Hello,

We make equipment for small machine shops and training centres, and we sell it from a catalogue. Many of our customers have two or three lathes and mills and nobody to load them in the evening. We want a driverless vehicle with a cobot arm that takes blanks from its own totes, loads a machine and drives on to the next. We expect to sell 100 a year.

It carries two of our stacking totes, 470 x 300 x 174 mm, with ten blanks of 110 x 60 x 20 mm in each. The deck must take 50 kg. The arm is rated for 5 kg at an ISO 9409-1-50-4-M6 flange, tooling included, and for 3 kg in the gripper. Parts are up to 140 mm across. It must place them 900 mm beyond the vehicle's side, at heights from 900 to 1200 mm.

Aisles are tight: please stay within 1350 x 800 mm on the floor, and within 280 kg with full totes. Floors are wet with coolant, chips lie about, and ramps go up to 3 degrees. We want 1.2 m/s, and from there a stop within 0.9 m of braking. It must notice people on every side, and anyone standing beside it must reach an emergency stop.

It runs from 48 V, like our chargers, for a 6 hour shift. Customers won't bolt anything to the floor. They change batteries and controllers themselves, and we repair the joints from parts on our shelf.

Our build cost should stay near 28,000 euros. We have milling, turning, welding, sheet metal, printing and paint in house. Nearby firms do casting of every kind, moulding, forging, extrusion, stamping, spinning and rubber, and the usual catalogues supply the rest.

Regards,
Head of product

The designer's answer:

**What the shift asks of it**

Three cases size the machine: the arm stretched out sideways with 3 kg in the gripper, the arm reaching down to the farthest blank, and the drive wheels at the foot of a wet 3 degree ramp. I plan on 247 kg with full totes, and 297 kg with 50 kg more on the deck.

**Where the arm stands**

The totes take the front deck, side by side, and the arm stands on the centre line 360 mm behind the middle. The farthest blank is then 878 mm from the arm's axis. With the gripper upright over it, the wrist centre is about 320 mm above the shoulder axis, so the arm must span √(878² + 320²) = 935 mm. Links of 455 and 495 mm give 950.

An arm on the 654 mm deck would be simpler. But the shoulder would sit 150 mm lower, and the same blank would need 996 mm. So the arm gets a raised cabinet, 804 mm high, with its own welded pedestal. The base measures 1200 x 680 mm.

**Keeping two wheels on a wet floor**

Two driven wheels at mid-length turn the vehicle on the spot. Mecanum wheels would add sideways travel, but they need four drives and their rollers dislike chips.

The arm needs a base that doesn't rock, so four 100 mm swivel casters carry the body rigidly. Drive wheels fixed to the same frame would hang 12.8 mm clear at the foot of a 3 degree ramp (455 x 525 / 980 x sin 3°). Each therefore sits on a swing arm that lets it drop 14.8 mm.

A crest asks for the same 12.8 mm upwards. On 12 mm caster pads the motors would have room for only 9.8 under the floor pan, the vehicle would rock and a pair of casters would lift about 6 mm. So the pads are 16 mm thick, and the wheels can rise 13.6.

The spring gives 9.6 N/mm x 42.5 mm = 408 N. Through levers of 255 and 170 mm, and with about 70 N of the drive's own weight, that is 680 N on the tyre. At the ramp's foot 405 N remain. Driving forward takes some of that off, and even the full slope pull of 152 N on the two wheels then needs a grip of 0.21. I count on 0.3 for a floor wet with coolant.

At the crest each wheel takes 960 N, which leaves the casters 2420 - 2 x 960 = 500 N. A spring of 12.3 N/mm would leave them only 360. With the arm folded over the totes I estimate the centre of mass 50 mm behind the wheels, so the front pair keeps (500 x 525 - 2420 x 50) / 980 = 144 N.

The two swing arms are mirror images on one pivot line, so braking changes both wheel loads alike. A 400 W servo with a 20:1 gearbox gives 20 N m at each wheel, and the slope needs 7.6. Two 6005 bearings carry the axle, so the gearbox is spared most of the wheel load.

**Six joints from one pattern**

A complete bought arm would save design work, but the customer wants to repair joints from the shelf, and the cost aim speaks for making what we can. Each joint is a cartridge with a bought 100:1 strain wave gear, frameless motor, brake and encoders in turned housings. There are three sizes, two joints of each.

With estimated link masses, the arm stretched level and 3 kg at the pads:

- J2: (4.6 x 0.23 + 6.0 x 0.455 + 3.0 x 0.75 + 3.2 x 0.95 + 2.9 x 1.2 + 3 x 1.4) x 9.81 = 164 N m, of 178 rated.
- J3: 73 N m of 87, before the elbow module's own small overhang, which J2 feels too.
- J5: (2.9 x 0.25 + 3 x 0.45) x 9.81 = 20 N m of 30. J4 sees the same 20 when the wrist is bent sideways, of 87.
- J1 and J6 carry almost no weight on a level floor. They take the sizes of J2 and J5.

Peak ratings of 433, 204 and 70 N m are left for acceleration, though the casters allow J2 no more than 200, and about 100 with the arm upright.

**A gripper that holds without power**

Two parallelograms with 110 mm links keep the pads parallel from shut to 159 mm open. A lead screw pulls a bronze yoke with 2000 N. Half of that on each 18 mm crank gives at least 152 N at each pad, before friction. Holding 3 kg needs a pad friction of only 0.1. The screw needs about 1.2 N m for this, twice its motor's continuous rating but under its 2 N m peak. Its lead angle is 3.2 degrees, so it locks itself and the motor can rest.

**Shapes that 100 a year can pay for**

- The frame is S235 square tube on a 6 mm laser-cut base plate, welded and powder coated. The body is laser-cut and bent DC01 sheet. Stamped or moulded panels would look softer, but their tools would be spread over too few vehicles.
- The top plate is 12 mm aluminium and weighs 16 kg. In steel it would weigh 46 and use up nearly all the room under 280 kg.
- Module housings, upper arm and forearm are hollow and curved, so they are sand cast in A356, with 4.5 mm walls and milled seats. Die casting would need five dies for 100 shots a year each.
- Joint housings are turned 6061, output flanges 7075, shafts 42CrMo4 with ground seats. Each bearing and gear sits on a turned or ground diameter.
- Caps and link covers are printed PA12, which needs no tool.
- Swing arms, gripper links and fingers are milled from 6061.

**Coolant, chips and people**

The deck under the totes is a drip tray with a foam rim. What runs down the cabinet's slope falls into it through a window, and a hose leads to a cock that is reached through the side door. A level switch stands in the tray's floor, apart from the drain, so that it still works when chips block that. At 2 mm of coolant it calls for emptying and parks the vehicle, 4 mm below the rim's top. A floor pan, wheel arches and filters on the air openings close the electrics bay.

Two 270 degree safety scanners hang in opposite corners and look out through a recess between 149 and 216 mm above the floor. Stop buttons sit on the front panel, on both sides near opposite corners, and on the slope.

**Power and cables**

The battery holds 48 V x 60 Ah = 2880 Wh, or 480 W on average over 6 hours. Electronics, lights and open arm brakes take about 160 W, and the six joint drivers' own supplies up to 28, which leaves about 290 for motion.

One trunk with power, bus and camera pair runs through the hollow joint shafts, inside nylon liners. Its loose cores bear a turn each way, so no slip ring is needed and no cable hangs outside the arm. Every link cable has plugs, reached under a cover or through a hatch.

**Building and repairing it**

Weld, drill and coat the frame. Hang the drives and casters from below, then fit shelves, battery, skirts, top plate and pedestal. The body shells slide on, and deck and upper body follow. Joints are built aside and bolted into their modules, and the arm is joined from the base outward.

The battery leaves through the side door, between posts 280 mm apart. The arm controller leaves through a rear hatch with the arm in place.

**Check against the brief**

The limits called for below must be in place before the vehicle's release. So must the one change that the model still lacks, a drip tray fit for ramps and hard stops.

- Floor space: met, 1217 x 698 mm over buttons and filters.
- Mass: 247 kg estimated, to be weighed.
- 5 kg at the flange and 3 kg in the gripper: open. On estimated link masses J2 has less than 8% of its rated torque in hand, so the links must be weighed.
- Parts to 140 mm: met, 159.
- 900 mm beyond the side: met, about 1020 at the worst height, 1200 mm, with the arm fully stretched and the gripper level.
- Totes and blanks: met, with 15 mm of reach left at the far nests.
- 50 kg on the deck: met. Each tote spans two bearers that stand on the top plate. Even if a 300 mm wide strip of the 4 mm deck took it all midway between them, it would see 500 x 360 / 4 / (300 x 4² / 6) = 56 N/mm², of about 240.
- Speed: met forward, 1.35 m/s.
- Stopping: 0.73 m at 1.25 m/s², to be tested on a wet floor. Reverse is limited to 0.8 m/s, because braking there unloads the wheels.
- 3 degree ramps: climbed from the foot if the wet floor gives a grip of 0.21, though full braking there would slide the wheels. At the crest wheels and casters all keep the floor by the sums above, and the arm must be folded over the totes there. Because of the braking at the foot, ramps are driven forwards only, at 0.45 m/s at most, and braked at 0.4 m/s². With 50 kg more on the deck the two wheels then hold back 297 x 0.4 + 152 = 271 N on 2 x 485 N, a grip of 0.28, to be tested wet.
- 6 hours at 48 V: to be tested on a real shift.
- Tool flange: met in bolt circle, pilot, pin and rim. The flange is 98 mm across where the standard has 63, so a 63 mm collar, 8 mm long, is turned on it. The barrel behind is shorter by as much, and J2 carries no more.
- Coolant and chips: to be tested on the level, missed on ramps and in hard stops. The tray must be emptied, and a full one spills outside the body, where someone can slip. On a level floor the switch parks the vehicle before that, as long as it brakes gently. On a 3 degree ramp it can't: over the tray's 565 mm the coolant's depth differs by 30 mm, and the rim's top is only 6 mm above the tray's floor. Braking at 1.25 m/s² is worse for as long as it lasts, with 565 x 1.25 / 9.81 = 72 mm. A deeper tray, or one with partitions, has to be worked out.
- People noticed all round, a stop within reach: met by layout, with the safety functions to be tested.
- Nothing bolted down: open, and at a price. Full J2 torque would shift 433 / 0.43 = 1000 N between the casters of the two sides, which carry about 530 N a side with full totes. Merely holding 3 kg stretched out sideways shifts 380 N. So the controller limits the arm's moment at the floor to 200 N m, which shifts 200 / 0.43 = 465 N, and the arm accelerates with what that leaves. With the blanks gone the casters carry only (2420 - 69 - 2 x 680) / 2 = 495 N a side, 6% more than that, on an estimated mass. So their loads must be weighed with empty totes before release, and the springs or the limit set to suit. With the arm level, this moment is J2's own torque. With the arm upright, its sideways push at the shoulder, 1 m up, adds about as much again, so J2 gets only 100 N m. When a stretched arm is lowered, J2 has 200 - 164 = 36 N m to slow about 16 kg m². So it is limited to 1.1 rad/s there, to stand still in the 0.5 s before the brakes close.
- Batteries and controllers changed by the customer: met for the arm controller. The battery weighs 32 kg and takes two people, and the other units need a body shell slid off first.
- Repair from stock: met by changing whole cartridges, of three sizes. Inside them many parts are pressed or glued.
- Cost: open, not costed yet. Flat sheet blanks, sand castings and three joint sizes serve it, but the parts list must be priced against the 28,000 euros before release.

design.py (build123d, millimetres) builds the pieces and their assembly, and ends with product, the parts list, where each made piece names the folder of its shop programs. Its other words: bodies: what moves as one, the first standing still; joins: how the copies of a body hold; joints: a tree, each at 0 in the pose drawn; stops: copies that meet at the end of a range; loops: pins that close a linkage; couples: gears, screws, belts and cables; rolls: how it runs on the floor; springs: their two ends; cables: drawn only; order: each copy with the way it comes from, and how far; show: about six seconds of the product at work; along: threaded on before the wire is fixed; carries: the load of its use; yearly: how many are made in a year; spec: the ratings, loads, sizes and flows of such a product; drives: what moves each axis; tools: tool points with their payload. Part 1 of 5:

FILE: design.py
"""Machine-tending mobile manipulator: a differential-drive carrier, a six-axis arm and a two-finger gripper."""

import math
from bisect import bisect
from collections import defaultdict
from functools import cache
from itertools import accumulate
from types import SimpleNamespace as Sizes

from build123d import *


# ---------------------------------------------------------------- Fits and fasteners
LEAD_IN = 0.5
SLIP, PIN_SLIP, BEARING_SLIP, GEAR_SLIP = 0.05, 0.03, 0.02, 0.01  # play of a pilot, taken off the shaft; of a dowel; of a floating bearing; of a motor on its reducer
PRESS, PIN_PRESS, BEARING_PRESS = 0.03, 0.02, 0.01
CAST_DRAFT, CAST_WALL = 1.5, 4.5
PITCH = {3: 0.5, 4: 0.7, 5: 0.8, 6: 1, 8: 1.25, 10: 1.5, 16: 1, 22: 1.5}
CLEARANCE = {3: 3.4, 4: 4.5, 5: 5.5, 6: 6.6, 8: 9, 10: 11}
HEAD = {3: 5.5, 4: 7, 5: 8.5, 6: 10, 8: 13, 10: 16}
COUNTERBORE = {3: 6, 4: 7.5, 5: 9, 6: 11, 8: 14}
RIVET_NUT = {5: (7, 12), 6: (9, 14)}  # hole and length as set
CLINCH_HOLE = 6.4  # for M5
KEY = {3: 2.5, 4: 3, 5: 4, 6: 5, 8: 6, 10: 8}

# ---------------------------------------------------------------- Carrier: outside
HALF_W, HALF_L, CORNER_R = 340, 600, 20
SKIRT_Z, LEDGE_Z, BODY_Z, STRIPE_Z, UPPER_Z, DECK_Z, CABINET_Z = 44, 149, 216, 498, 510, 654, 804
SLOPE_FOOT_Y, SLOPE_TOP_Y = 25, 145
SKIN, SKIRT_SHEET, RIM_SHEET, DECK_SHEET = 1.5, 2, 3, 4
DOOR_Y, DOOR_GAP = 200, 1
RIM_INSET, RIM_SCREW_INSET, STRIPE_INSET = 44, 23, 2
BAND_INSET, BAND_WALL, BAND_FOOT, BAND_GAP = 40, 2.5, 16, 135  # the gap is the scanner's corner
BAND_JOINT = 1  # between the lengths of a side's band, in line with the door's edges
SCANNER_INSET, SCANNER_CONE, SCANNER_DROP = 43, (70, 52), 47  # its window hangs below the body
SCANNER_D, SCANNER_H, SCANNER_PLAY, SCANNER_SOCKETS = 80, 95, 3, (44, 18, 14)  # a compact safety scanner, 80 x 80 x 95
PANEL_Z, PANEL_W, PANEL_H, POCKET_DEPTH = 382, 280, 62, 14
BUTTON_PITCH, BUTTON_HOLE = 53, 22.3  # IEC 60947-5-1, 22 mm
EYE_Z, EYE_W, EYE_H = 439, 104, 28
SIDE_STOP_Y, SIDE_STOP_Z, SIDE_STOP_W, SIDE_STOP_H = -535, 442, 68, 62
SLOPE_STOP_X, SLOPE_STOP_UP = 280, 88
LATCH_Z, LATCH_W, LATCH_H = 438, 58, 50
FAN_X, FAN_Z, FAN_SIZE, FAN_T, FAN_HOLES, GUARD_WIRE = 70, 394, 80, 25, 71.5, 1.6
CHARGE_Z, CHARGE_W, CHARGE_H = 274, 170, 44
HATCH_X, HATCH_Z, HATCH_W, HATCH_H, HATCH_LAP = 176, 656, 286, 266, (7, 20)
HANGER_X, HANGER_D, HANGER_PLAY = 180, 15, 0.3
SERVICE_X, SERVICE_Z, SERVICE_W = 205, 364, 170
FAN_FILTER, HATCH_FILTER, FILTER_T, FILTER_RIM = (92, 92), (176, 112), 6, 5
DECK_SEAL, DECK_SEAL_FREE, DECK_SEAL_W, DECK_INSET, HOOD_LIP = 2, 3, 24, 6, 14
GUTTER_Y, GUTTER_L = -52, 90  # the deck rim's window at the foot of the slope
DRAIN_X, DRAIN_Y, DRAIN_THREAD, DRAIN_BORE, COCK_Y = 226, -70, 10, 7, -230
LEVEL_X, LEVEL_Y, LEVEL_TIP, LEVEL_BODY_L = 185, -50, 2, 25  # the tray's level switch
HOSE_BORE, HOSE_D, HOSE_BEND, HOSE_BITE, BARB_L, FITTING_FLATS, FITTING_H, COCK_H = 10, 14, 40, 0.4, 18, 17, 6, 40
TOTE_W, TOTE_L, TOTE_H, TOTE_RIB, TOTE_LEDGE = 300, 470, 174, 10, 4
TOTE_X, TOTE_Y = 156, -337
TRAY_T, POCKET_DEEP, POCKET_PLAY = 15, 6, 0.6
BLANK_W, BLANK_L, BLANK_H, BLANK_R = 110, 60, 20, 8
BLANK_PITCH, BLANK_GRID, NEXT_BLANK = (136, 76), (2, 5), 19  # the far nests take 935 of the 950 that the wrist centre reaches

# ---------------------------------------------------------------- Carrier: frame and running gear
PLATE_T, TUBE, TUBE_WALL, TUBE_R = 6, 40, 3, 5
PLATE_Z = LEDGE_Z - SKIRT_SHEET  # top of the base plate
BELLY_Z = PLATE_Z - PLATE_T
SIDE_X, RAIL_X, MID_Y, END_Y = 270, 160, 160, 520
SHELF_Z = PLATE_Z + TUBE
SHELF_Y, SHELF_W, SHELF_L, SHELF_T = 340, 420, 290, 6
WHEEL_D, WHEEL_W, HUB_D, TRACK = 200, 40, 160, 530
WHEEL_ROOM, AXLE_PILOT_L = (4, 6), 4  # inboard and outboard of the tyre: the wheel slides off its pilot with the drive in place
ARCH_SHEET, ARCH_PROFILE, GEARBOX_COVER_H = 2, ((110, 15), (48, 71)), 17  # half length and height over the base plate, inside
PAN_SHEET, PAN_L, MOTOR_CABLE_D, MOTOR_CABLE_Y, MOTOR_GROMMET_HOLE = 1.5, 990, 8, 155, 20
ARM_X, ARM_T, ARM_BOSS_R = 198, 36, 45  # swing arm: inner face, thickness, boss
PIVOT_Y, PIVOT_D, BUSH_D, BUSH_FLANGE, LUG_T = 170, 16, 20, 1, 10
SWING_UP, SWING_DOWN = 4.6, 5  # degrees; the wheels drop far enough to keep the floor at the foot of a ramp, and rise far enough at its crest
TUNNEL_Y, BUMP_Y = 48, (35, 85)  # the pad that meets the base plate
SPRING_Y, SPRING_D, SPRING_WIRE, SPRING_FITTED, SPRING_FREE, SPRING_COILS = -85, 38, 4.25, 75, 117.5, 9  # 680 N on each wheel; the casters keep the other half of the weight
ROD_D, ROD_HEAD, ROD_FLATS, NOSE_T = 22, 30, 24, 16
AXLE_D, AXLE_BEARING, AXLE_BEARING_W, AXLE_SPACER, AXLE_LIP = 25, 47, 12, 5, 3
AXLE_FLANGE_D, AXLE_FLANGE_X, AXLE_PILOT_D, WHEEL_CIRCLE, WHEEL_WEB = 60, 47, 32, 46, 11
GEARBOX_SIZE, GEARBOX_PILOT, GEARBOX_CIRCLE, GEARBOX_SHAFT, GEARBOX_KEY, GEAR_MOTOR_L = 60, 50, 70, 14, 5, 195
MOTOR_SOCKET_Z = 70 - GEAR_MOTOR_L
CASTER_X, CASTER_Y, CASTER_D, CASTER_H, CASTER_TRAIL, CASTER_HOLES = 248, 490, 100, 125, 35, (60, 80)
CASTER_PAD_T = BELLY_Z - CASTER_H
BATTERY, BATTERY_TRAY_L, BATTERY_TRAY_T, BEAM_Y = (370, 260, 215), 420, 3, 100
BATTERY_Z = SHELF_Z + TUBE + BATTERY_TRAY_T
BEARER_T, BEARER_FLANGE = 2.5, 30
PEDESTAL_X, PEDESTAL_T, HEAD_T, ARM_PLATE, ARM_PLATE_T, HOOD_GAP = 130, 8, 10, 320, 20, 25

# ---------------------------------------------------------------- Arm
ARM_Y, MOUNT_Z = 360, CABINET_Z - SKIN - HOOD_GAP
SHOULDER_H, UPPER_ARM, FOREARM, WRIST = 220, 455, 495, 180
POSE_J1, POSE_J3, POSE_J5, POSE_J6 = -6, 2.5, 51, 12  # J3 and J5: degrees down
SEAM, FLANGE_T, LINK_WALL = 1, 5, 8
FOOT_D, FOOT_CIRCLE, FOOT_PILOT, FOOT_SPREAD = 200, 180, 100, 22  # the screws lie so many degrees to each side of Y, clear of the barrel
CAP_TILT, CAP_WALL = 30, 3
GASKET_SHEET, GASKET, CAP_FOOT_D = 2, 1.6, 6.4  # as cut, and as the cap's feet let it be squeezed
O_RING, O_RING_GROOVE = 2, (2.8, 1.5)
HOOD_SEAL_GAP = 3

# Encoders and drivers
BOARD_T, BOARD_BORE, BOARD_CIRCLE, STACK_ANGLES, ENCODER_RISE, BOARD_RISE = 1.6, 12, 50, (60, 120, 240, 300), 6, 15
ENCODER_D, ENCODER_SEAT, ENCODER_T, READ_GAP, HEAD_H, READER_D, READER_BORE = 42, 32, 2, 0.4, 0.6, 58, 33
TAIL_W, WAVE_ROOM, WAVE_FREE, WAVE_SHEET = 4, 1.5, 2.5, 0.3  # width of the tube's bearing; the wave washer: fitted, free and thick
HEAT_POST_CIRCLE, HEAT_POST_L, HEAT_POST_STUD, HEAT_PLATE_T, SPACER_D, SPACER_H = 78, 25, 6, 3, 4.2, 3
GAP_PAD, GAP_PAD_X, SPACER_BITE, PLATE_GROMMET = (10, 35, 3.5), 20, 0.08, (10, 14)
# The rotor's fixed bearing: the shoulder behind it, the gap that lets its cap clamp it, the cap's hub and screws, and the ring on the shaft
BEARING_LIP, CAP_NIP, CAP_HUB, CAP_SCREWS = 1, 0.05, 1.5, 4
SHAFT_RING_T, SHAFT_RING_W, SHAFT_GROOVE, SHAFT_GROOVE_W = 0.75, 1.6, 0.3, 0.8
SHIELD_SCREW = 12  # length of the end shield's own screws
# The liners of the cable tubes, and the trunk's connectors; z is that of the joint
LINER_PLAY, LINER_PROUD, LINER_THROAT, LINER_CUP_D, LINER_BARB, LINER_SLIT = 0.3, 0.5, 5, 22, (0.4, 2), (1.5, 14)
SOCKET_D, SOCKET_L, SOCKET_THREAD, SOCKET_NOSE = 18, 16, 16, 10
PLUG_D, PLUG_L, PLUG_TAIL_D, PLUG_GRIP, ELBOW_DROP, ELBOW_REACH = 20, 32, 14, 7, 19, 24
SOCKET_Z = -FLANGE_T - LINER_THROAT
PLUG_Z = SOCKET_Z - SOCKET_L - SOCKET_NOSE + PLUG_GRIP
# A driver is a disc with one flat; the upper of a pair is turned half round, so that the power sockets of both are open from above.
# power: radius and angle of the supply sockets; poles and sockets: pin pitch and height of the supply's and the motor's; plug: their height, mated;
# sides: x of the side sockets
DRIVER = Sizes(name="Driver board", d=84, flat=18.5, holes=((15, 25), (4.5, -24), (-12, 20), (-12, -20)), power=(35.5, 37), motor=35.5, poles=(7.2, 7.2),
               sockets=(10, 15), plug=24, sides=Sizes(bus=-6, other=8, y=39, z=BOARD_T + 2.5))
WRIST_DRIVER = Sizes(name="Wrist driver board", d=66, flat=17.5, holes=None, power=(28.3, 33), motor=28.5, poles=(5, 3.5),
                     sockets=(10, 11), plug=18, sides=Sizes(bus=0, other=0, y=31, z=-2.5))


def joint_sizes(**given):
    """The stations along a joint, from the turning seam (z = 0) inward."""
    j = Sizes(**given)
    j.collar = j.race_w + j.seat
    j.cup_z = j.race_w + 2
    j.gear_end = j.gear_z + j.gear_w
    j.seal_z = j.gear_end - CAP_HUB
    j.front_z = j.seal_z + j.seal_w + 1  # the fixed bearing
    j.wall_end = j.front_z + j.bearing_w + BEARING_LIP
    j.stator_end = j.wall_end + 1 + j.stator_w
    j.motor_end = j.stator_end + 2.5
    j.shield_end = j.motor_end + j.bearing_w
    j.brake_end = j.shield_end + j.brake_w
    j.track_z = j.brake_end + ENCODER_RISE - HEAD_H - READ_GAP - ENCODER_T  # the motor's ring
    j.tail_z = j.track_z + 1  # the tube's bearing
    j.reader_end = j.brake_end + ENCODER_RISE + BOARD_T
    j.tube_end = j.reader_end + 4
    j.liner_end = j.tube_end + LINER_PROUD
    j.rear_z = j.stator_end + 1 - WAVE_ROOM  # the floating bearing
    j.boss_z = j.cup_z - j.boss_w
    j.lead_r = (j.stator_d - j.lead) / 2 - 1
    j.cooled = j.driver is DRIVER
    first = j.shield_end + HEAT_POST_L + HEAT_PLATE_T + SPACER_H if j.cooled else j.reader_end + BOARD_RISE
    j.boards = first, first + BOARD_RISE + (HEAT_PLATE_T if j.cooled else BOARD_T)
    j.case_d = j.ring_d + 4
    j.hub_d = j.journal - 1
    j.seat_d = j.bearing_d - BEARING_PRESS
    return j


# Inside of the joints
LARGE = joint_sizes(size="large", d=144, pilot=116, seat=5, race_bore=60, race=100, race_d=138, race_w=15,
                    mount_circle=126, mount_screw=(5, 25), link_circle=76, link_screw=(6, 25), flange_d=94, link_bore=56,
                    gear=32, ring_d=110, cup_d=82, boss_d=52, boss_w=8, cup_circle=40, cup_screw=(8, 16), gear_z=34, gear_w=18,
                    tie_circle=100, tie_screw=(5, 75), stator_d=85, stator_bore=54, stator_w=26, watts=600,
                    bearing="6806", journal=30, bearing_d=42, bearing_w=7, seal_d=37, seal_w=4, v_ring=(4, 6), cap_d=62, cap_circle=52, cap_screw=10,
                    tube_d=22, tube_seat=20, tube_bore=17, liner_bore=13, tail="6704", tail_d=27, lead=3, driver=DRIVER,
                    brake_d=76, brake_w=11, brake_circle=66, brake_torque=2.4, rated=178, peak=433, speed=150,
                    grams=Sizes(race=(780, 480), gear=(520, 140, 230), motor=(560, 130), bearing=(9, 17), tail=(2.5, 3.5), brake=(250, 40)))
MEDIUM = joint_sizes(size="medium", d=120, pilot=94, seat=4, race_bore=48, race=80, race_d=114, race_w=13,
                     mount_circle=104, mount_screw=(4, 20), link_circle=60, link_screw=(5, 25), flange_d=74, link_bore=46,
                     gear=25, ring_d=85, cup_d=64, boss_d=44, boss_w=7, cup_circle=34, cup_screw=(6, 16), gear_z=28, gear_w=14,
                     tie_circle=77, tie_screw=(4, 65), stator_d=69, stator_bore=44, stator_w=22, watts=350,
                     bearing="6805", journal=25, bearing_d=37, bearing_w=7, seal_d=32, seal_w=4, v_ring=(4, 6), cap_d=56, cap_circle=46, cap_screw=10,
                     tube_d=21, tube_seat=20, tube_bore=17, liner_bore=13, tail="6704", tail_d=27, lead=2.4, driver=DRIVER,
                     brake_d=66, brake_w=10, brake_circle=56, brake_torque=1.2, rated=87, peak=204, speed=180,
                     grams=Sizes(race=(470, 270), gear=(240, 70, 110), motor=(300, 70), bearing=(7, 14), tail=(2.5, 3.5), brake=(160, 25)))
SMALL = joint_sizes(size="small", d=98, pilot=70, seat=4, race_bore=36, race=62, race_d=92, race_w=11,
                    mount_circle=82, mount_screw=(4, 20), link_circle=46, link_screw=(4, 20), flange_d=57, link_bore=30,
                    gear=17, ring_d=60, cup_d=44, boss_d=32, boss_w=6, cup_circle=23, cup_screw=(4, 12), gear_z=24, gear_w=9,
                    tie_circle=54, tie_screw=(3, 50), stator_d=48, stator_bore=31, stator_w=18, watts=120,
                    bearing="6803", journal=17, bearing_d=26, bearing_w=5, seal_d=23, seal_w=3, v_ring=(3, 4.5), cap_d=44, cap_circle=36, cap_screw=8,
                    tube_d=13, tube_seat=12, tube_bore=10, liner_bore=8, tail="6701", tail_d=18, lead=1.6, driver=WRIST_DRIVER,
                    brake_d=58, brake_w=9, brake_circle=50, brake_torque=0.4, rated=30, peak=70, speed=180,
                    grams=Sizes(race=(270, 150), gear=(80, 30, 40), motor=(110, 30), bearing=(3, 6), tail=(1, 2), brake=(100, 15)))
JOINTS = {j.size: j for j in (LARGE, MEDIUM, SMALL)}
GEAR_RATIO, MOUNT_SCREWS, LINK_SCREWS, CUP_SCREWS, TIE_SCREWS, CLOCK_PIN = 100, 8, 8, 8, 12, (4, 8)  # each bolt circle holds the peak torque by friction
CLOCK_HOLE, CLOCK_SLIP, CLOCK_DEPTH, BRAKE_FLANGE, NOTCH_R = CLOCK_PIN[0] - PIN_PRESS, CLOCK_PIN[0] + PIN_SLIP, 4.5, 6, 2.5

# A module has a barrel along X and a leg along -Z. barrel and leg: from the crossing to each seam; end: the cap's face
SHOULDER = Sizes(name="shoulder", joint=LARGE, barrel=102, leg=190, end=106, end_r=60, cap_x=56, lugs=(65, 59))
ELBOW = Sizes(name="elbow", joint=MEDIUM, barrel=95, leg=160, end=84, end_r=50, cap_x=42, lugs=(53, 48))
WRIST_MODULE = Sizes(name="wrist", joint=SMALL, barrel=72, leg=135, end=74, end_r=42, cap_x=38, lugs=(42, 39))
MODULES = {m.name: m for m in (SHOULDER, ELBOW, WRIST_MODULE)}
MOUTH_DEPTH, LUG_ANGLES, LUG_D, LUG_DEPTH = 16, (50, 125), 10, 12

# A link runs along X, and its hubs face +Y. Rows: x, y from, y to, half height, fullness
UPPER_ROWS = ((5, -186, -119, 58, 2.8), (50, -197, -115, 61, 3.2), (105, -205, -120, 55, 3.6), (170, -208, -126, 49, 3.8),
              (260, -208, -129, 45, 3.8), (345, -202, -125, 46, 3.6), (410, -188, -115, 49, 3.2), (450, -174, -112, 45, 2.8))
UPPER_BLENDS, FOREARM_BLEND, LINK_WAIST = (6, 12), 12, 330  # where the bodies run into their ends; a station between those
FOREARM_ROWS = ((222, -52, 16, 44, 2.2), (255, -80, 4, 52, 2.3), (295, -112, -30, 50, 2.6), (340, -131, -60, 45, 3),
                (400, -139, -77, 41, 3.2), (455, -137, -83, 40, 3), (492, -130, -87, 35, 2.6))
SHOULDER_HUB = Sizes(joint=LARGE, x=0, seam=-SHOULDER.barrel, back=-200, back_r=66, opening=90)
ELBOW_HUB = Sizes(joint=MEDIUM, x=UPPER_ARM, seam=-ELBOW.barrel, back=-188, back_r=56, opening=72)
WRIST_HUB = Sizes(joint=SMALL, x=FOREARM, seam=-WRIST_MODULE.barrel, back=-140, back_r=46, opening=56)
HUBS = {h.joint.size: h for h in (SHOULDER_HUB, ELBOW_HUB, WRIST_HUB)}
COVER_LAP, COVER_T = 10, 4
ADAPTER_RING, ADAPTER_SPIGOT, ADAPTER_D, ADAPTER_SCREWS = 16, 18, 104, 6
ROOT_X, BALL_X = ELBOW.leg + ADAPTER_RING, 226  # the forearm's root, and the centre of its round end
PORT_TILT, PORT_OUT, PORT_D, PORT_CAP_D = 45, 33, 76, 98

# ---------------------------------------------------------------- Tool: z runs outward from the J6 seam
FLANGE_Z = WRIST - WRIST_MODULE.leg
ISO_COLLAR = (63, 8)  # diameter and length
TOOL_RIM_Z = FLANGE_Z - ISO_COLLAR[1]  # the tool flange's face round its collar
BARREL_END, BARREL_BORE, BARREL_CIRCLE = TOOL_RIM_Z - 8, 80, 89
ISO_CIRCLE, ISO_PILOT, ISO_PIN = 50, 31.5, (6, 12)  # ISO 9409-1-50-4-M6
ISO_HOLE, ISO_SLIP = ISO_PIN[0] - PIN_PRESS, ISO_PIN[0] + PIN_SLIP
TOOL_BOARD_D, TOOL_BOARD_CIRCLE, TOOL_BOARD_RISE, TOOL_SOCKET_R = 70, 62, 8, 20
MOUNT_L, MOUNT_BORE, MOUNT_FLAT, MOUNT_FLOOR = 48, 74, 45, 10
CAMERA, CAMERA_Z, CAMERA_SCREWS = (58, 38, 44), FLANGE_Z + 24, 32
GRIPPER_Z, TOOL_BOARD_Z = FLANGE_Z + MOUNT_L, FLANGE_Z + MOUNT_FLOOR + TOOL_BOARD_RISE
PALM_D, PALM_FLANGE_D, PALM_CIRCLE, PALM_H, PALM_BORE, PALM_TOP = 75, 92, 84, 42, 56, 8
OUTER_PIVOT, INNER_PIVOT, LINK, CRANK, LINK_R = (36, 58), (16, 76.5), 110, 18, 5.5
OPEN, PAD_FACE, FINGER_L = 40, 7, 80  # links: degrees from the tool axis; pad: inside the inner pin
FINGER_T, LINK_T, CHEEK_T, SIDE_PLAY, PIN_D, JAW_T, PAD_T = 12, 6, 12, 0.1, 5, 5, 1.5
JAW_W, JAW_L, JAW_HOLES = 24, 64, 36
PIN_END_D, HOLE_LEAD_IN = 4, 0.3
SHUT = math.degrees(math.asin((PAD_FACE - INNER_PIVOT[0]) / LINK))
CRANK_SWING = (OPEN - SHUT) / 2
STROKE = 2 * CRANK * math.sin(math.radians(CRANK_SWING))
YOKE_Z = OUTER_PIVOT[1] + STROKE / 2
YOKE_H = 2 * (OUTER_PIVOT[1] - STROKE / 2 - PALM_H)
YOKE_W, YOKE_HUB, YOKE_SLOT_X, YOKE_SLOT_R, LEAD_SCREW = 52, 16, 11.5, 2.5, 8
BLOCK, BLOCK_L, GRIP_MOTOR_L = 8, 11.5, 50
CHEEK_Y = FINGER_T / 2 + LINK_T + 2 * SIDE_PLAY
GRIP_Z = INNER_PIVOT[1] + LINK + FINGER_L - JAW_L / 2  # the middle of the pads, at their farthest


# ---------------------------------------------------------------- Sketches, hole patterns and drills


def polar(radius, degrees):
    return radius * math.cos(math.radians(degrees)), radius * math.sin(math.radians(degrees))


def half_section(*corners):
    """What is revolved about Z: corners (radius, z), or (radius, z, chamfer)."""
    points = []
    for before, (r, z, *size), after in zip(corners[-1:] + corners, corners, corners[1:] + corners[:1]):
        here = Vector(r, z)
        points += [here + (Vector(*to[:2]) - here).normalized() * size[0] for to in (before, after)] if size else [here]
    return Plane.XZ * Face(Wire.make_polygon(points))


def outline(*corners, plane=Plane.XY):
    """A flat shape: corners (x, y), or (x, y, radius)."""
    with BuildSketch() as shape:
        Polygon(*(corner[:2] for corner in corners), align=None)
        for x, y, radius in (corner for corner in corners if len(corner) > 2):
            fillet(shape.vertices().sort_by_distance((x, y, 0))[0], radius)
    return plane * shape.sketch.face()


def bent_strip(points, thickness, radius, plane=Plane.XY):
    """The edge of a bent sheet. The points run along one face, the metal lies to their left, radius is the inside one."""
    path = [Vector(p) for p in points]
    ways = [(b - a).normalized() for a, b in zip(path, path[1:])]
    near, far = [], []
    for point, a, b in zip(path, ways[:1] + ways, ways + ways[-1:]):
        other = point + Vector(-a.Y - b.Y, a.X + b.X) * (thickness / (1 + a.dot(b)))
        turn = a.cross(b).Z
        radii = [(), ()] if abs(turn) < 1e-9 else [(radius + thickness,), (radius,)][::1 if turn > 0 else -1]
        near.append((point.X, point.Y, *radii[0]))
        far.append((other.X, other.Y, *radii[1]))
    return outline(*near, *reversed(far), plane=plane)


FLIP, HALF_TURN = Rot(180, 0, 0), Rot(0, 0, 180)
BOTH_WAYS = (Location(), HALF_TURN)
ON_BASE = (Align.CENTER, Align.CENTER, Align.MIN)
UNDER = (Align.CENTER, Align.CENTER, Align.MAX)


def facing(origin, way):
    return Plane(origin, z_dir=way).location


def circle_of(diameter, count, z=0, start=0, flip=False):
    """Spots on a bolt circle. A spot's z points out of its hole, toward the screw's head."""
    return [Pos(*polar(diameter / 2, start + k * 360 / count), z) * (FLIP if flip else Location()) for k in range(count)]


def corners_of(width, length, z=0):
    return [Pos(a * width / 2, b * length / 2, z) for a in (-1, 1) for b in (-1, 1)]


def moved(frame, spots):
    return [frame * spot for spot in spots]


def raised(spots, height):
    return [spot * Pos(0, 0, height) for spot in spots]


def hole_shape(*steps):
    return Solid.revolve(half_section((0, 0), *steps, (0, steps[-1][1])) if steps[-1][0] else half_section((0, 0), *steps), 360, Axis.Z)


def plain(d, depth):
    return hole_shape((d / 2, 0), (d / 2, -depth))


def clear(size, depth):
    return plain(CLEARANCE[size], depth)


def blind(d, depth):
    return hole_shape((d / 2, 0), (d / 2, -depth), (0, -depth - 0.3 * d))


def reamed(d, depth):
    """A blind seat for a dowel: reamed to its depth, then the drill and its point."""
    core = (round(d) - 0.2) / 2
    return hole_shape((d / 2, 0), (d / 2, -depth), (core, -depth), (core, -depth - 1), (0, -depth - 1 - 0.6 * core))


def eased(d, depth):
    """A reamed through hole with a lead-in at each end."""
    return hole_shape((d / 2 + HOLE_LEAD_IN, 0), (d / 2, -HOLE_LEAD_IN), (d / 2, HOLE_LEAD_IN - depth), (d / 2 + HOLE_LEAD_IN, -depth))


def tapped(size, depth):
    """A blind thread: the major diameter to its depth, then the tap drill and its point."""
    core, floor = (size - PITCH[size]) / 2, depth + 2 * PITCH[size]
    return hole_shape((size / 2, 0), (size / 2, -depth), (core, -depth), (core, -floor), (0, -floor - 0.6 * core))


def counterbored(size, seat, depth):
    return hole_shape((COUNTERBORE[size] / 2, 0), (COUNTERBORE[size] / 2, -seat), (CLEARANCE[size] / 2, -seat), (CLEARANCE[size] / 2, -depth))


def countersunk(size, depth):
    """For an ISO 10642 head."""
    return hole_shape((1.12 * size, 0), (CLEARANCE[size] / 2, CLEARANCE[size] / 2 - 1.12 * size), (CLEARANCE[size] / 2, -depth))


def drill(spots, shape):
    with Locations(*spots):
        add(shape, mode=Mode.SUBTRACT)


def ring_section(bore, d, z0, z1):
    return half_section((bore / 2, z0), (d / 2, z0), (d / 2, z1), (bore / 2, z1))


# ---------------------------------------------------------------- Smooth bodies


def smooth_section(x, y0, y1, half_height, power):
    """The outline across X at x. Power 2 is an ellipse, 3 is full; both halves lean in from the parting."""
    y, half, edges = (y0 + y1) / 2, (y1 - y0) / 2, []
    lean = math.tan(math.radians(CAST_DRAFT)) * half_height
    turns = [k * math.pi / 400 for k in range(401)]
    rise = [abs(math.sin(t)) ** (2 / power) if 0 < k < 400 else 0 for k, t in enumerate(turns)]
    for high in (half_height, -half_height):
        fine = [Vector(x, y + (half - lean * r) * math.copysign(abs(math.cos(t)) ** (2 / power), math.cos(t)), high * r) for t, r in zip(turns, rise)]
        run = [0, *accumulate((b - a).length for a, b in zip(fine, fine[1:]))]
        spots = [(bisect(run, s := run[-1] * k / 12) - 1, s) for k in range(1, 12)]
        points = [fine[0], *(fine[i] + (fine[i + 1] - fine[i]) * ((s - run[i]) / (run[i + 1] - run[i])) for i, s in spots), fine[-1]]
        ways = [Vector(0, -lean, way * high).normalized() * (run[-1] / 12) for way in (1, -1)]
        edges.append(Edge.make_spline(points, ways, parameters=list(range(13)), scale=False))
    return Wire(edges)


def even_rows(rows, count=24):
    """Rows at even steps, on curves that pass through the given ones and never overshoot them."""
    steps = [b[0] - a[0] for a, b in zip(rows, rows[1:])]
    rates = [[(v - u) / h for u, v in zip(a, b)] for a, b, h in zip(rows, rows[1:], steps)]
    slopes = [rates[0], *([2 * p * q / (p + q) if p * q > 0 else 0 for p, q in zip(a, b)] for a, b in zip(rates, rates[1:])), rates[-1]]
    out = []
    for i in range(count):
        s, k = i * sum(steps) / (count - 1), 0
        while k < len(steps) - 1 and s > steps[k]:
            s, k = s - steps[k], k + 1
        t, h = s / steps[k], steps[k]
        out.append([(1 + 2 * t) * (1 - t) ** 2 * a + t * (1 - t) ** 2 * h * p + t * t * (3 - 2 * t) * b + t * t * (t - 1) * h * q
                    for a, b, p, q in zip(rows[k], rows[k + 1], slopes[k], slopes[k + 1])])
    return out


@cache
def smooth_body(rows, wall=0):
    """A loft along X through rows (x, y0, y1, half height, power); with a wall, the room inside it."""
    rows = even_rows(rows)
    if wall:
        near = [(rows[max(k - 1, 0)], rows[min(k + 1, len(rows) - 1)]) for k in range(len(rows))]
        thick = [[wall * math.hypot(1, (b[i] - a[i]) / (b[0] - a[0])) for i in (1, 2, 3)] for a, b in near]
        rows = [(r[0], r[1] + t[0], r[2] - t[1], r[3] - t[2], r[4]) for r, t in zip(rows, thick)]
    return Solid.make_loft([smooth_section(*r) for r in rows])


# ---------------------------------------------------------------- Standard parts


@cache
def make_cap_screw(size, length):
    """ISO 4762."""
    head = HEAD[size] / 2
    with BuildPart() as screw:
        revolve(half_section((0, -length), (size / 2, -length, 0.12 * size), (size / 2, 0), (head, 0), (head, size, 0.08 * size), (0, size)), Axis.Z)
        with BuildSketch(Plane.XY.offset(size)):
            RegularPolygon(KEY[size] / 2, 6, major_radius=False)
        extrude(amount=-0.55 * size, mode=Mode.SUBTRACT)
    return screw.part


@cache
def make_button_screw(size, length):
    """ISO 7380."""
    head, high = 0.95 * size, 0.55 * size
    with BuildPart() as screw:
        revolve(half_section((0, -length), (size / 2, -length, 0.12 * size), (size / 2, 0), (head, 0), (head, 0.15 * high), (0.9 * head, 0.4 * high),
                             (0.45 * head, high), (0, high)), Axis.Z)
        with BuildSketch(Plane.XY.offset(high)):
            RegularPolygon(0.31 * size, 6, major_radius=False)
        extrude(amount=-0.6 * high, mode=Mode.SUBTRACT)
    return screw.part


@cache
def make_countersunk_screw(size, length):
    """ISO 10642."""
    with BuildPart() as screw:
        revolve(half_section((0, -length), (size / 2, -length, 0.1 * size), (size / 2, -0.62 * size), (1.12 * size, 0), (0, 0)), Axis.Z)
        with BuildSketch():
            RegularPolygon(0.31 * size, 6, major_radius=False)
        extrude(amount=-0.4 * size, mode=Mode.SUBTRACT)
    return screw.part


@cache
def make_nut(size):
    """ISO 10511, with a nylon insert."""
    flats, high, collar = {4: (7, 3.2, 5), 10: (16, 8.4, 11.4)}[size]
    with BuildPart() as nut:
        with BuildSketch():
            RegularPolygon(flats / 2, 6, major_radius=False)
            Circle(size / 2, mode=Mode.SUBTRACT)
        extrude(amount=high)
        revolve(half_section((size / 2, high), (0.47 * flats, high), (0.4 * flats, collar), (size / 2, collar)), Axis.Z)
    return nut.part


@cache
def make_clinch_nut():
    with BuildPart() as nut:
        revolve(half_section((2.5, -0.9), (CLINCH_HOLE / 2, -0.9), (CLINCH_HOLE / 2, 0), (4.35, 0), (4.35, 2), (2.5, 2)), Axis.Z)
    return nut.part


def rivet_nut_hole(size):
    r = RIVET_NUT[size][0] / 2
    return hole_shape((r + 1, 0), (r, -1), (r, -TUBE_WALL))


@cache
def make_rivet_nut(size):
    """Countersunk, as set in a wall of 3."""
    r, length, back, free = RIVET_NUT[size][0] / 2, RIVET_NUT[size][1], -TUBE_WALL, CLEARANCE[size] / 2
    with BuildPart() as nut:
        revolve(half_section((free, 0), (r + 1, 0), (r, -1), (r, back), (r + 1.3, back), (r + 1.3, back - 1.5, 0.5), (r, back - 1.5), (r, -length, LEAD_IN),
                             (size / 2, -length), (size / 2, back - 1.5), (free, back - 1.5)), Axis.Z)
    return nut.part


@cache
def make_o_ring(bore):
    with BuildPart() as ring:
        Torus((bore + O_RING) / 2, O_RING / 2)
    return ring.part


@cache
def make_pin(d, length):
    """A dowel: ISO 2338, or hardened to ISO 8734 in the gripper."""
    with BuildPart() as pin:
        Cylinder(d / 2, length, align=ON_BASE)
        chamfer(pin.edges().filter_by(GeomType.CIRCLE), 0.1 * d)
    return pin.part


@cache
def make_stud(length):
    with BuildPart() as stud:
        revolve(half_section((0, 0), (2, 0), (2, length, 0.45), (0, length)), Axis.Z)
    return stud.part


@cache
def make_ring(bore, d, width):
    with BuildPart() as ring:
        revolve(ring_section(bore, d, 0, width), Axis.Z)
    return ring.part


def ball_row(bore, d, width, play=0):
    """A bearing's balls, as one ring in both raceways"""
    return Pos(0, 0, width / 2) * Solid.make_torus(bore / 2 + 0.2 * (d - bore), 0.12 * (d - bore) + play)


@cache
def make_inner_ring(bore, d, width):
    with BuildPart() as ring:
        revolve(ring_section(bore, bore + 0.32 * (d - bore), 0, width), Axis.Z)
        add(ball_row(bore, d, width, SLIP), mode=Mode.SUBTRACT)
    return ring.part


@cache
def make_outer_ring(bore, d, width):
    with BuildPart() as ring:
        revolve(ring_section(bore + 0.32 * (d - bore) + 0.5, d, 0, width), Axis.Z)
        add(ball_row(bore, d, width))
    return ring.part


@cache
def make_clip(groove, d, width):
    with BuildPart() as clip:
        with BuildSketch():
            Circle(d / 2)
            Circle(groove / 2, mode=Mode.SUBTRACT)
            Rectangle(d, 0.84 * groove, align=(Align.MIN, Align.CENTER), mode=Mode.SUBTRACT)
        extrude(amount=width)
    return clip.part


@cache
def make_wave_washer(j_size):
    """Behind the floating bearing's outer ring; it is bent to WAVE_FREE, and drawn as it sits."""
    j = JOINTS[j_size]
    r, high = j.bearing_d / 2 - 0.2, WAVE_ROOM - WAVE_SHEET
    crests = [(-r - 1, high), (-0.85 * r, high), (-0.6 * r, 0), (-0.4 * r, 0), (-0.1 * r, high)]
    with BuildPart() as washer:
        extrude(bent_strip(crests + [(-x, z) for x, z in reversed(crests)], WAVE_SHEET, 2, Plane.XZ), r + 1, both=True)
        revolve(ring_section(j.seal_d + 0.2, 2 * r, -1, high + 1), Axis.Z, mode=Mode.INTERSECT)
    return washer.part


def standoff_threads(size, length, stud=None):
    return [thread(size, (0, 0, 0), (0, 0, -(stud or 2 * size)), male=True), thread(size, (0, 0, length), (0, 0, length - min(2 * size, length - 1)))]


@cache
def make_standoff(size, length, stud=None):
    """Hexagon, male and female."""
    with BuildPart() as standoff:
        with BuildSketch():
            RegularPolygon({3: 2.5, 5: 4}[size], 6, major_radius=False)
        extrude(amount=length)
        Cylinder(size / 2, stud or 2 * size, align=UNDER)
        drill([Pos(0, 0, length)], plain(size, min(2 * size, length - 1)))
    return standoff.part


@cache
def make_grommet(bore, hole, sheet):
    r, back = hole / 2, -sheet
    with BuildPart() as grommet:
        revolve(half_section((bore / 2, 1.5), (r + 2, 1.5, 0.6), (r + 2, 0), (r, 0), (r, back), (r + 0.7, back), (r - 0.5, back - 2), (bore / 2, back - 2)), Axis.Z)
    return grommet.part


def thread(size, start, end, male=False):
    return {"male": male, "d": size, "pitch": PITCH[size], "from": list(start), "to": list(end)}


def threads_at(spots, size, depth):
    return [thread(size, spot.position, (spot * Pos(0, 0, -depth)).position) for spot in spots]


# ---------------------------------------------------------------- Joint cartridge, in three sizes


def mount_spots(j, z):
    return circle_of(j.mount_circle, MOUNT_SCREWS, z, 180 / MOUNT_SCREWS, flip=True)


def link_spots(j, z):
    return circle_of(j.link_circle, LINK_SCREWS, z, 180 / LINK_SCREWS, flip=True)


def clock_spot(j, z):
    return circle_of(j.link_circle, 1, z, flip=True)


def cup_spots(j, z):
    return circle_of(j.cup_circle, CUP_SCREWS, z, 180 / CUP_SCREWS, flip=True)


def tie_spots(j, z):
    return circle_of(j.tie_circle, TIE_SCREWS, z, 180 / TIE_SCREWS)


def flange_spots(j, z):
    return circle_of(j.link_circle, 2, z, 90, flip=True)


def bearing_cap_spots(j, z):
    return circle_of(j.cap_circle, CAP_SCREWS, z, flip=True)


def shield_spots(j, z):
    return circle_of(j.tie_circle, 3, z, 30)


def brake_spots(j, z):
    return circle_of(j.brake_circle, 3, z, 90)


def mount_pin(j, z):
    return circle_of(j.mount_circle, 1, z, flip=True)


def stack_spots(diameter, z):
    return [Pos(*polar(diameter / 2, angle), z) for angle in STACK_ANGLES]


def board_spots(z):
    return stack_spots(BOARD_CIRCLE, z)


def post_spots(z):
    return stack_spots(HEAT_POST_CIRCLE, z)


def driver_spots(board, z):
    return [Pos(x, y, z) for x, y in board.holes] if board.holes else board_spots(z)


def supply_pole(board, way, pole):
    """A pin of a driver's supply sockets. way: 1 in, -1 out; pole: 1 plus, -1 minus."""
    (radius, angle), pitch = board.power, board.poles[0]
    return (Rot(0, 0, way * angle) * Pos(radius, way * pole * pitch / 2)).position


def lead_notch(j):
    """Root and half width of the way for the motor's three leads, which leave toward the rear, inside the cartridge's outline."""
    return j.lead_r - j.lead / 2 - 1, 1.5 * j.lead + 1


def cup_seat(j):
    return j.cup_z - j.cup_screw[1]


@cache
def make_gear_housing(j_size):
    """Its painted collar shows beside the seam. Output bearing and circular spline are pressed into its thin rims, so that the gear runs true; screws then clamp both."""
    j = JOINTS[j_size]
    pilot, bore, lip = (j.pilot - 2 * SLIP) / 2, j.cup_d / 2 + 2, j.gear_z + 3
    race, ring = (j.race_d - PRESS) / 2, (j.ring_d - PRESS) / 2
    with BuildPart() as housing:
        revolve(half_section((race, 0, LEAD_IN), (j.d / 2, 0, LEAD_IN), (j.d / 2, j.collar), (pilot, j.collar), (pilot, lip, LEAD_IN),
                             (ring, lip, LEAD_IN), (ring, j.gear_z), (bore, j.gear_z), (bore, j.race_w + 1),
                             (j.race / 2 + 2, j.race_w + 1), (j.race / 2 + 2, j.race_w), (race, j.race_w)), Axis.Z)
        drill(mount_spots(j, j.race_w), clear(j.mount_screw[0], j.seat))
        drill(mount_pin(j, j.race_w), plain(CLOCK_SLIP, j.seat))
        drill(tie_spots(j, j.gear_z), tapped(j.tie_screw[0], j.tie_screw[1] - j.shield_end + j.gear_z + 1))
    return housing.part


@cache
def make_motor_housing(j_size):
    """The fixed bearing goes in from the gear's side, against a shoulder that takes the wave generator's rearward thrust."""
    j = JOINTS[j_size]
    lip, pilot, bore = j.gear_end - 3, (j.ring_d + GEAR_SLIP) / 2, (j.stator_d + SLIP) / 2
    floor, shoulder = j.front_z + CAP_NIP, j.front_z + j.bearing_w
    with BuildPart() as housing:
        revolve(half_section((pilot, lip, LEAD_IN), (j.case_d / 2, lip, LEAD_IN), (j.case_d / 2, j.motor_end, LEAD_IN), (bore, j.motor_end, LEAD_IN),
                             (bore, j.wall_end + 1), (bore - 1.5, j.wall_end + 1), (bore - 1.5, j.wall_end), (j.seal_d / 2, j.wall_end), (j.seal_d / 2, shoulder),
                             (j.seat_d / 2, shoulder), (j.seat_d / 2, floor, 0.3), (j.cap_d / 2, floor), (j.cap_d / 2, j.gear_end, 0.3), (pilot, j.gear_end)), Axis.Z)
        drill(tie_spots(j, j.motor_end), clear(j.tie_screw[0], j.motor_end - j.gear_end))
        drill(bearing_cap_spots(j, floor), plain(3, j.wall_end - floor))
        drill(shield_spots(j, j.motor_end), tapped(3, SHIELD_SCREW - j.bearing_w + 1))
    return housing.part


@cache
def make_bearing_cap(j_size):
    """Clamps the fixed bearing's outer ring, and holds the shaft's lip seal."""
    j = JOINTS[j_size]
    bore, r = j.seal_d / 2, (j.cap_d - SLIP) / 2
    with BuildPart() as cap:
        revolve(half_section((bore, j.seal_z, 0.3), (bore + CAP_HUB, j.seal_z, 0.3), (bore + CAP_HUB, j.gear_end), (r, j.gear_end), (r, j.front_z, 0.3), (bore, j.front_z)), Axis.Z)
        drill(bearing_cap_spots(j, j.gear_end), countersunk(3, j.front_z - j.gear_end))
    return cap.part


@cache
def make_shaft_ring(j_size):
    """A spiral retaining ring ahead of the fixed bearing's inner ring; its turns are drawn as one"""
    bore = JOINTS[j_size].journal / 2 - SHAFT_GROOVE
    with BuildPart() as ring:
        revolve(ring_section(2 * bore, 2 * (bore + SHAFT_RING_W), 0, SHAFT_RING_T), Axis.Z)
        Box(2 * bore, 1, SHAFT_RING_T, align=(Align.MIN, Align.CENTER, Align.MIN), mode=Mode.SUBTRACT)
    return ring.part


@cache
def make_end_shield(j_size):
    """The rear bearing floats in it, against a wave washer. Three screws of its own keep the motor shut until the tie screws go in."""
    j = JOINTS[j_size]
    nose, hub, bore, seat = j.stator_end + 1, j.stator_bore / 2 - 1, (j.bearing_d + BEARING_SLIP) / 2, j.rear_z + j.bearing_w + WAVE_ROOM
    root, half = lead_notch(j)
    with BuildPart() as shield:
        revolve(half_section((bore, j.rear_z, LEAD_IN), (hub, j.rear_z), (hub, nose), (j.stator_d / 2, nose, LEAD_IN), (j.stator_d / 2, j.motor_end), (j.case_d / 2, j.motor_end),
                             (j.case_d / 2, j.shield_end, LEAD_IN), (j.seal_d / 2, j.shield_end), (j.seal_d / 2, seat), (bore, seat)), Axis.Z)
        with BuildSketch(Plane.XY.offset(nose)):
            with Locations((j.case_d / 2, 0)):
                RectangleRounded(j.case_d - 2 * root, 2 * half, NOTCH_R)
        extrude(amount=j.shield_end - nose, mode=Mode.SUBTRACT)
        drill(tie_spots(j, j.shield_end), clear(j.tie_screw[0], j.shield_end - j.motor_end))
        drill(shield_spots(j, j.shield_end), countersunk(3, j.shield_end - j.motor_end))
        drill(brake_spots(j, j.shield_end), plain(3, j.shield_end - j.rear_z))
        if j.cooled:
            drill(post_spots(j.shield_end), plain(5, j.shield_end - nose))
    return shield.part


@cache
def make_rotor_shaft(j_size):
    """Seats, from the front: wave generator, seal, retaining ring and bearing, rotor, bearing, brake disc and encoder hub."""
    j = JOINTS[j_size]
    bore, hub, journal, rotor, stop = j.tube_d / 2 + 0.4, j.hub_d / 2, (j.journal + BEARING_PRESS) / 2, j.journal / 2 + 1.25, j.journal / 2 + 2.5
    front, tail, shoulder = j.gear_z + 1, j.tail_z - 0.5, j.front_z + j.bearing_w
    groove, groove_z = j.journal / 2 - SHAFT_GROOVE, j.front_z - SHAFT_GROOVE_W
    with BuildPart() as shaft:
        revolve(half_section((bore, front), (hub, front, 0.3), (hub, j.seal_z - 1), (journal, j.seal_z), (journal, groove_z), (groove, groove_z), (groove, j.front_z),
                             (journal, j.front_z), (journal, shoulder), (rotor, shoulder),
                             (rotor, j.wall_end + 1.5), (stop, j.wall_end + 1.5), (stop, j.wall_end + 3), (rotor, j.wall_end + 3), (rotor, j.rear_z, 0.3),
                             (journal, j.rear_z), (journal, j.shield_end + 1, 0.2), (hub, j.shield_end + 1), (hub, tail, 0.3), (bore, tail)), Axis.Z)
    return shaft.part


@cache
def make_encoder_hub(j_size):
    """Pressed on the rotor shaft's tail, up to the brake disc. It carries the motor's ring outside and the cable tube's bearing inside."""
    j = JOINTS[j_size]
    bore, seat, sleeve, ring = (j.hub_d - PRESS) / 2, (j.tail_d + BEARING_SLIP) / 2, j.journal / 2 + 2, (ENCODER_SEAT - SLIP) / 2
    front, end, step = j.brake_end - 3, j.tail_z + TAIL_W, j.tail_z - 0.3
    with BuildPart() as hub:
        revolve(half_section((bore, front, 0.3), (sleeve, front, 0.3), (sleeve, j.brake_end + 1), (ENCODER_D / 2 - 2, j.brake_end + 1), (ENCODER_D / 2 - 2, j.track_z),
                             (ring, j.track_z), (ring, end, 0.3), (seat, end, 0.3), (seat, step), (bore, step)), Axis.Z)
    return hub.part

@cache
def make_output_flange(j_size):
    """A light press in the inner race and on the flexspline's boss. Two screws hold it to the race until a link is bolted on."""
    j = JOINTS[j_size]
    bore, spigot, boss, boss_z = (j.tube_seat + BEARING_PRESS - PRESS) / 2, (j.race_bore + BEARING_PRESS) / 2, (j.boss_d - PRESS) / 2, j.boss_z
    with BuildPart() as flange:
        revolve(half_section((bore, -FLANGE_T, LEAD_IN), ((j.flange_d - 2 * SLIP) / 2, -FLANGE_T, LEAD_IN), ((j.flange_d - 2 * SLIP) / 2, 0), (spigot, 0),
                             (spigot, boss_z + 1.5, LEAD_IN), (boss, boss_z + 1.5, 0.3), (boss, boss_z), (bore, boss_z, 0.3)), Axis.Z)
        drill(flange_spots(j, -FLANGE_T), countersunk(3, FLANGE_T))
        drill(link_spots(j, -FLANGE_T), clear(j.link_screw[0], FLANGE_T))
        drill(cup_spots(j, -FLANGE_T), counterbored(j.cup_screw[0], cup_seat(j) + FLANGE_T, boss_z + FLANGE_T))
        drill(clock_spot(j, -FLANGE_T), plain(CLOCK_HOLE, FLANGE_T))
    return flange.part


@cache
def make_cable_tube(j_size):
    """Turns with the output and shields the cables from the rotor. It is pressed into the output flange up to its collar, which also backs the V-ring;
    its far end runs in a bearing, which slips over the seat that the output encoder's ring is glued on."""
    j = JOINTS[j_size]
    bore, seat, r, collar, back = j.tube_bore / 2, (j.tube_seat + BEARING_PRESS) / 2, j.tube_d / 2, j.tube_d / 2 + 0.6, j.gear_z + 1 - j.v_ring[1]
    nose, step = (j.tube_seat - BEARING_SLIP) / 2, j.tail_z + TAIL_W
    with BuildPart() as tube:
        revolve(half_section((bore, -FLANGE_T, 0.3), (seat, -FLANGE_T, 0.3), (seat, j.boss_z), (collar, j.boss_z), (collar, back), (r, back), (r, j.tail_z, 0.2),
                             (seat, j.tail_z), (seat, step - LEAD_IN), (nose, step), (nose, j.tube_end, 0.3), (bore, j.tube_end, 0.3)), Axis.Z)
    return tube.part


def liner_sleeve(j):
    """The corners of a liner inside its cable tube: it stands proud of the steel at the rear, with a rounded mouth."""
    r, bore = (j.tube_bore - LINER_PLAY) / 2, j.liner_bore / 2
    return (bore, j.liner_end, r - bore - 0.2), (r, j.liner_end), (r, -FLANGE_T)


@cache
def make_tube_liner(j_size):
    """Keeps the trunk's cores off the steel. Its slit cup takes the trunk's socket, whose key lies in one of the slits."""
    j = JOINTS[j_size]
    (barb, lip), (slit_w, slit_l), r, seat = LINER_BARB, LINER_SLIT, LINER_CUP_D / 2, (SOCKET_D + LINER_PLAY) / 2
    catch, hook = SOCKET_Z - SOCKET_L, SOCKET_D / 2 - barb
    with BuildPart() as liner:
        revolve(outline(*liner_sleeve(j), (r, -FLANGE_T), (r, catch - lip), (seat + 0.3, catch - lip), (hook, catch - 0.4), (hook, catch), (seat, catch), (seat, SOCKET_Z),
                        (seat - 1.5, SOCKET_Z), (j.liner_bore / 2, -FLANGE_T, 8), plane=Plane.XZ), Axis.Z)
        with BuildSketch(Plane.XY.offset(catch - lip)):
            for angle in (0, 90):
                Rectangle(2 * LINER_CUP_D, slit_w, rotation=angle)
        extrude(amount=slit_l, mode=Mode.SUBTRACT)
    return liner.part


@cache
def make_tool_liner():
    """The liner of J6, whose cores run on to the tool board: it ends in a bell."""
    r = SMALL.liner_bore / 2 + LINER_THROAT
    with BuildPart() as liner:
        revolve(outline(*liner_sleeve(SMALL), (r, -FLANGE_T), (r, SOCKET_Z), (SMALL.liner_bore / 2, SOCKET_Z, LINER_THROAT - 1), plane=Plane.XZ), Axis.Z)
    return liner.part


@cache
def make_trunk_socket():
    """Its contacts snap in from behind, once their cores are through the joint."""
    r, nose, end = SOCKET_D / 2, SOCKET_THREAD / 2, -SOCKET_L - SOCKET_NOSE
    with BuildPart() as socket:
        revolve(half_section((0, 0), (r, 0, LEAD_IN), (r, -SOCKET_L), (nose, -SOCKET_L), (nose, end, LEAD_IN), (0, end)), Axis.Z)
        with Locations((r, 0, -SOCKET_L)):
            Box(3, LINER_SLIT[0] - LINER_PLAY, SOCKET_L / 2, align=ON_BASE)  # key
    return socket.part


@cache
def make_trunk_plug(elbow):
    """With its screw collar; the cable leaves along -Z, or from an elbow along X."""
    r, tail, end = PLUG_D / 2, PLUG_TAIL_D / 2, -ELBOW_DROP - PLUG_TAIL_D / 2 - 1 if elbow else -PLUG_L
    with BuildPart() as plug:
        revolve(half_section((0, 0), (r, 0, LEAD_IN), (r, -PLUG_GRIP - 3, LEAD_IN), (tail + 1, -PLUG_GRIP - 3), (tail + 1, end, 1), (0, end)), Axis.Z)
        drill([Location()], plain(SOCKET_THREAD, PLUG_GRIP))
        if elbow:
            with Locations(facing((0, 0, -ELBOW_DROP), (1, 0, 0))):
                Cylinder(tail, ELBOW_REACH, align=ON_BASE)
    return plug.part


@cache
def make_tube_seal(j_size):
    """A V-ring, drawn free; it is stretched over the cable tube. Its lip runs on the wave generator, and keeps the grease from brake and encoders."""
    j = JOINTS[j_size]
    (high, width), r, face = j.v_ring, 0.95 * j.tube_d / 2, j.gear_z + 1
    with BuildPart() as seal:
        revolve(half_section((r, face - width), (r + 0.7 * high, face - width), (r + high, face - width / 2), (r + 0.3 * high, face - width / 2),
                             (r + high, face), (r + high - 0.6, face + 0.15 * width), (r, face - 0.3 * width)), Axis.Z)
    return seal.part


@cache
def make_face_seal(j_size):
    """Stuck to the collar; its lip is bent 0.2 by the link's face, at z = 0."""
    inner, outer = JOINTS[j_size].d / 2 - 3.5, JOINTS[j_size].d / 2 - LEAD_IN
    with BuildPart() as seal:
        revolve(half_section((inner, SEAM), (outer, SEAM), (outer, 0.6), (inner + 1, 0.6), (outer - 0.1, 0.1), (outer - 0.3, -0.2), (inner, 0.5)), Axis.Z)
    return seal.part


@cache
def make_outer_race(j_size):
    j = JOINTS[j_size]
    with BuildPart() as race:
        revolve(ring_section(j.race + 0.2, j.race_d, 0, j.race_w), Axis.Z)
        drill(mount_spots(j, 0), counterbored(j.mount_screw[0], j.mount_screw[0] + 0.3, j.race_w))
    return race.part


@cache
def make_inner_race(j_size):
    j = JOINTS[j_size]
    with BuildPart() as race:
        revolve(ring_section(j.race_bore, j.race, 0, j.race_w), Axis.Z)
        drill(link_spots(j, 0), plain(j.link_screw[0], j.race_w))
        drill(flange_spots(j, 0), plain(3, j.race_w))
    return race.part


@cache
def make_circular_spline(j_size):
    j = JOINTS[j_size]
    with BuildPart() as spline:
        revolve(ring_section(j.cup_d + 0.2, j.ring_d, j.gear_z, j.gear_end), Axis.Z)
        drill(tie_spots(j, j.gear_end), clear(j.tie_screw[0], j.gear_w))
    return spline.part


@cache
def make_flexspline(j_size):
    j = JOINTS[j_size]
    bore, boss_z, cup, rim = j.tube_d / 2 + 1, j.cup_z - j.boss_w, j.cup_d / 2, j.gear_end - 1
    with BuildPart() as spline:
        revolve(half_section((bore, boss_z), (j.boss_d / 2, boss_z), (j.boss_d / 2, j.cup_z - 0.8), (cup, j.cup_z - 0.8, LEAD_IN), (cup, rim), (cup - 0.8, rim),
                             (cup - 0.8, j.cup_z), (bore, j.cup_z)), Axis.Z)
        drill(cup_spots(j, boss_z), plain(j.cup_screw[0], j.boss_w))
    return spline.part


@cache
def make_wave_generator(j_size):
    j = JOINTS[j_size]
    with BuildPart() as generator:
        revolve(ring_section(j.hub_d - PRESS, j.cup_d - 1.8, j.gear_z + 1, j.gear_end - 1), Axis.Z)
        revolve(ring_section(0.76 * j.cup_d, 0.88 * j.cup_d, j.gear_end - 2, j.gear_end - 1), Axis.Z, mode=Mode.SUBTRACT)  # its thin bearing
        drill([Pos(0, 0, j.gear_end - 1)], plain(j.seal_d + 2 * CAP_HUB + 2, CAP_HUB))  # round the bearing cap's hub
    return generator.part


@cache
def make_stator(j_size):
    """18 wound teeth."""
    j = JOINTS[j_size]
    with BuildPart() as stator:
        revolve(ring_section(j.stator_bore, j.stator_d, j.wall_end + 1, j.stator_end - 4), Axis.Z)
        with BuildSketch(Plane.XY.offset(j.stator_end - 4)):
            with PolarLocations((j.stator_d + j.stator_bore) / 4, 18):
                Rectangle((j.stator_d - j.stator_bore) / 2 - 2, 0.15 * j.stator_bore)
        extrude(amount=4)
    return stator.part


@cache
def make_rotor(j_size):
    j = JOINTS[j_size]
    with BuildPart() as rotor:
        revolve(ring_section(j.journal + 2.5 + SLIP, j.stator_bore - 1, j.wall_end + 3, j.stator_end - 3), Axis.Z)
    return rotor.part


@cache
def make_brake(j_size):
    """Magnet body, springs and armature: it grips the disc without power."""
    j = JOINTS[j_size]
    with BuildPart() as brake:
        revolve(ring_section(j.journal + 5, j.brake_d, j.shield_end, j.brake_end), Axis.Z)
        revolve(ring_section(j.journal, j.brake_circle - 8, j.shield_end, j.shield_end + 3.2), Axis.Z, mode=Mode.SUBTRACT)
        drill(brake_spots(j, j.brake_end), counterbored(3, j.brake_w - BRAKE_FLANGE, j.brake_w))
        drill(board_spots(j.brake_end), plain(3, 6.5))
        drill(tie_spots(j, j.brake_end), plain(HEAD[j.tie_screw[0]] + 1.5, j.brake_w))
        drill(post_spots(j.brake_end), plain(10.5, j.brake_w))
        with Locations((max(j.lead_r - j.lead / 2 - 0.4, j.brake_circle / 2 - 1.5), 0, j.shield_end)):  # the motor's leads pass here
            Box(10, 14, j.brake_w, align=(Align.MIN, Align.CENTER, Align.MIN), mode=Mode.SUBTRACT)
    return brake.part


@cache
def make_brake_disc(j_size):
    j = JOINTS[j_size]
    with BuildPart() as disc:
        revolve(ring_section(j.hub_d - PRESS, j.journal + 4, j.shield_end + 1, j.brake_end - 3), Axis.Z)
        revolve(ring_section(j.journal, j.brake_circle - 10, j.shield_end + 1, j.shield_end + 3), Axis.Z)
    return disc.part


@cache
def make_output_ring(j_size):
    """Its magnetic track lies on z = 0; the nose below it stops on the bearing's inner ring."""
    j = JOINTS[j_size]
    bore, nose = j.tube_seat / 2, j.tail_z + TAIL_W - j.reader_end - HEAD_H - READ_GAP
    with BuildPart() as ring:
        revolve(half_section((bore, nose), (bore + 0.9, nose), (bore + 0.9, 0), (ENCODER_D / 2, 0), (ENCODER_D / 2, ENCODER_T), (ENCODER_SEAT / 2, ENCODER_T),
                             (ENCODER_SEAT / 2, ENCODER_T + 1), (bore, ENCODER_T + 1)), Axis.Z)
    return ring.part


READER_SOCKET = (10, 4.5, 3.5)


@cache
def make_encoder_board():
    """One read head on each face: the motor's ring turns below, the output's above, each with its track READ_GAP from the head."""
    with BuildPart() as board:
        revolve(ring_section(READER_BORE, READER_D, 0, BOARD_T), Axis.Z)
        with Locations((0, (ENCODER_D + ENCODER_SEAT) / 4 + 0.5, BOARD_T / 2)):
            Box(6, 4, BOARD_T + 2 * HEAD_H)
        with Locations((0, READER_D / 2 - 1 - READER_SOCKET[1] / 2, BOARD_T)):
            Box(*READER_SOCKET, align=ON_BASE)
        drill(board_spots(BOARD_T), plain(3.2, BOARD_T))
    return board.part


def driver_outline(board):
    with BuildSketch() as shape:
        Circle(board.d / 2)
        with Locations((-board.flat, 0)):
            Rectangle(board.d, board.d, align=(Align.MAX, Align.CENTER), mode=Mode.SUBTRACT)
        Circle(BOARD_BORE / 2, mode=Mode.SUBTRACT)
        if board is DRIVER:
            with Locations(*post_spots(0)):
                Circle(5.6, mode=Mode.SUBTRACT)
    return shape.sketch


def driver_board(board):
    with BuildPart() as part:
        extrude(driver_outline(board), BOARD_T)
        drill(driver_spots(board, BOARD_T), plain(3.2, BOARD_T))
    return part.part


@cache
def make_driver_board():
    return driver_board(DRIVER)


@cache
def make_wrist_driver_board():
    return driver_board(WRIST_DRIVER)
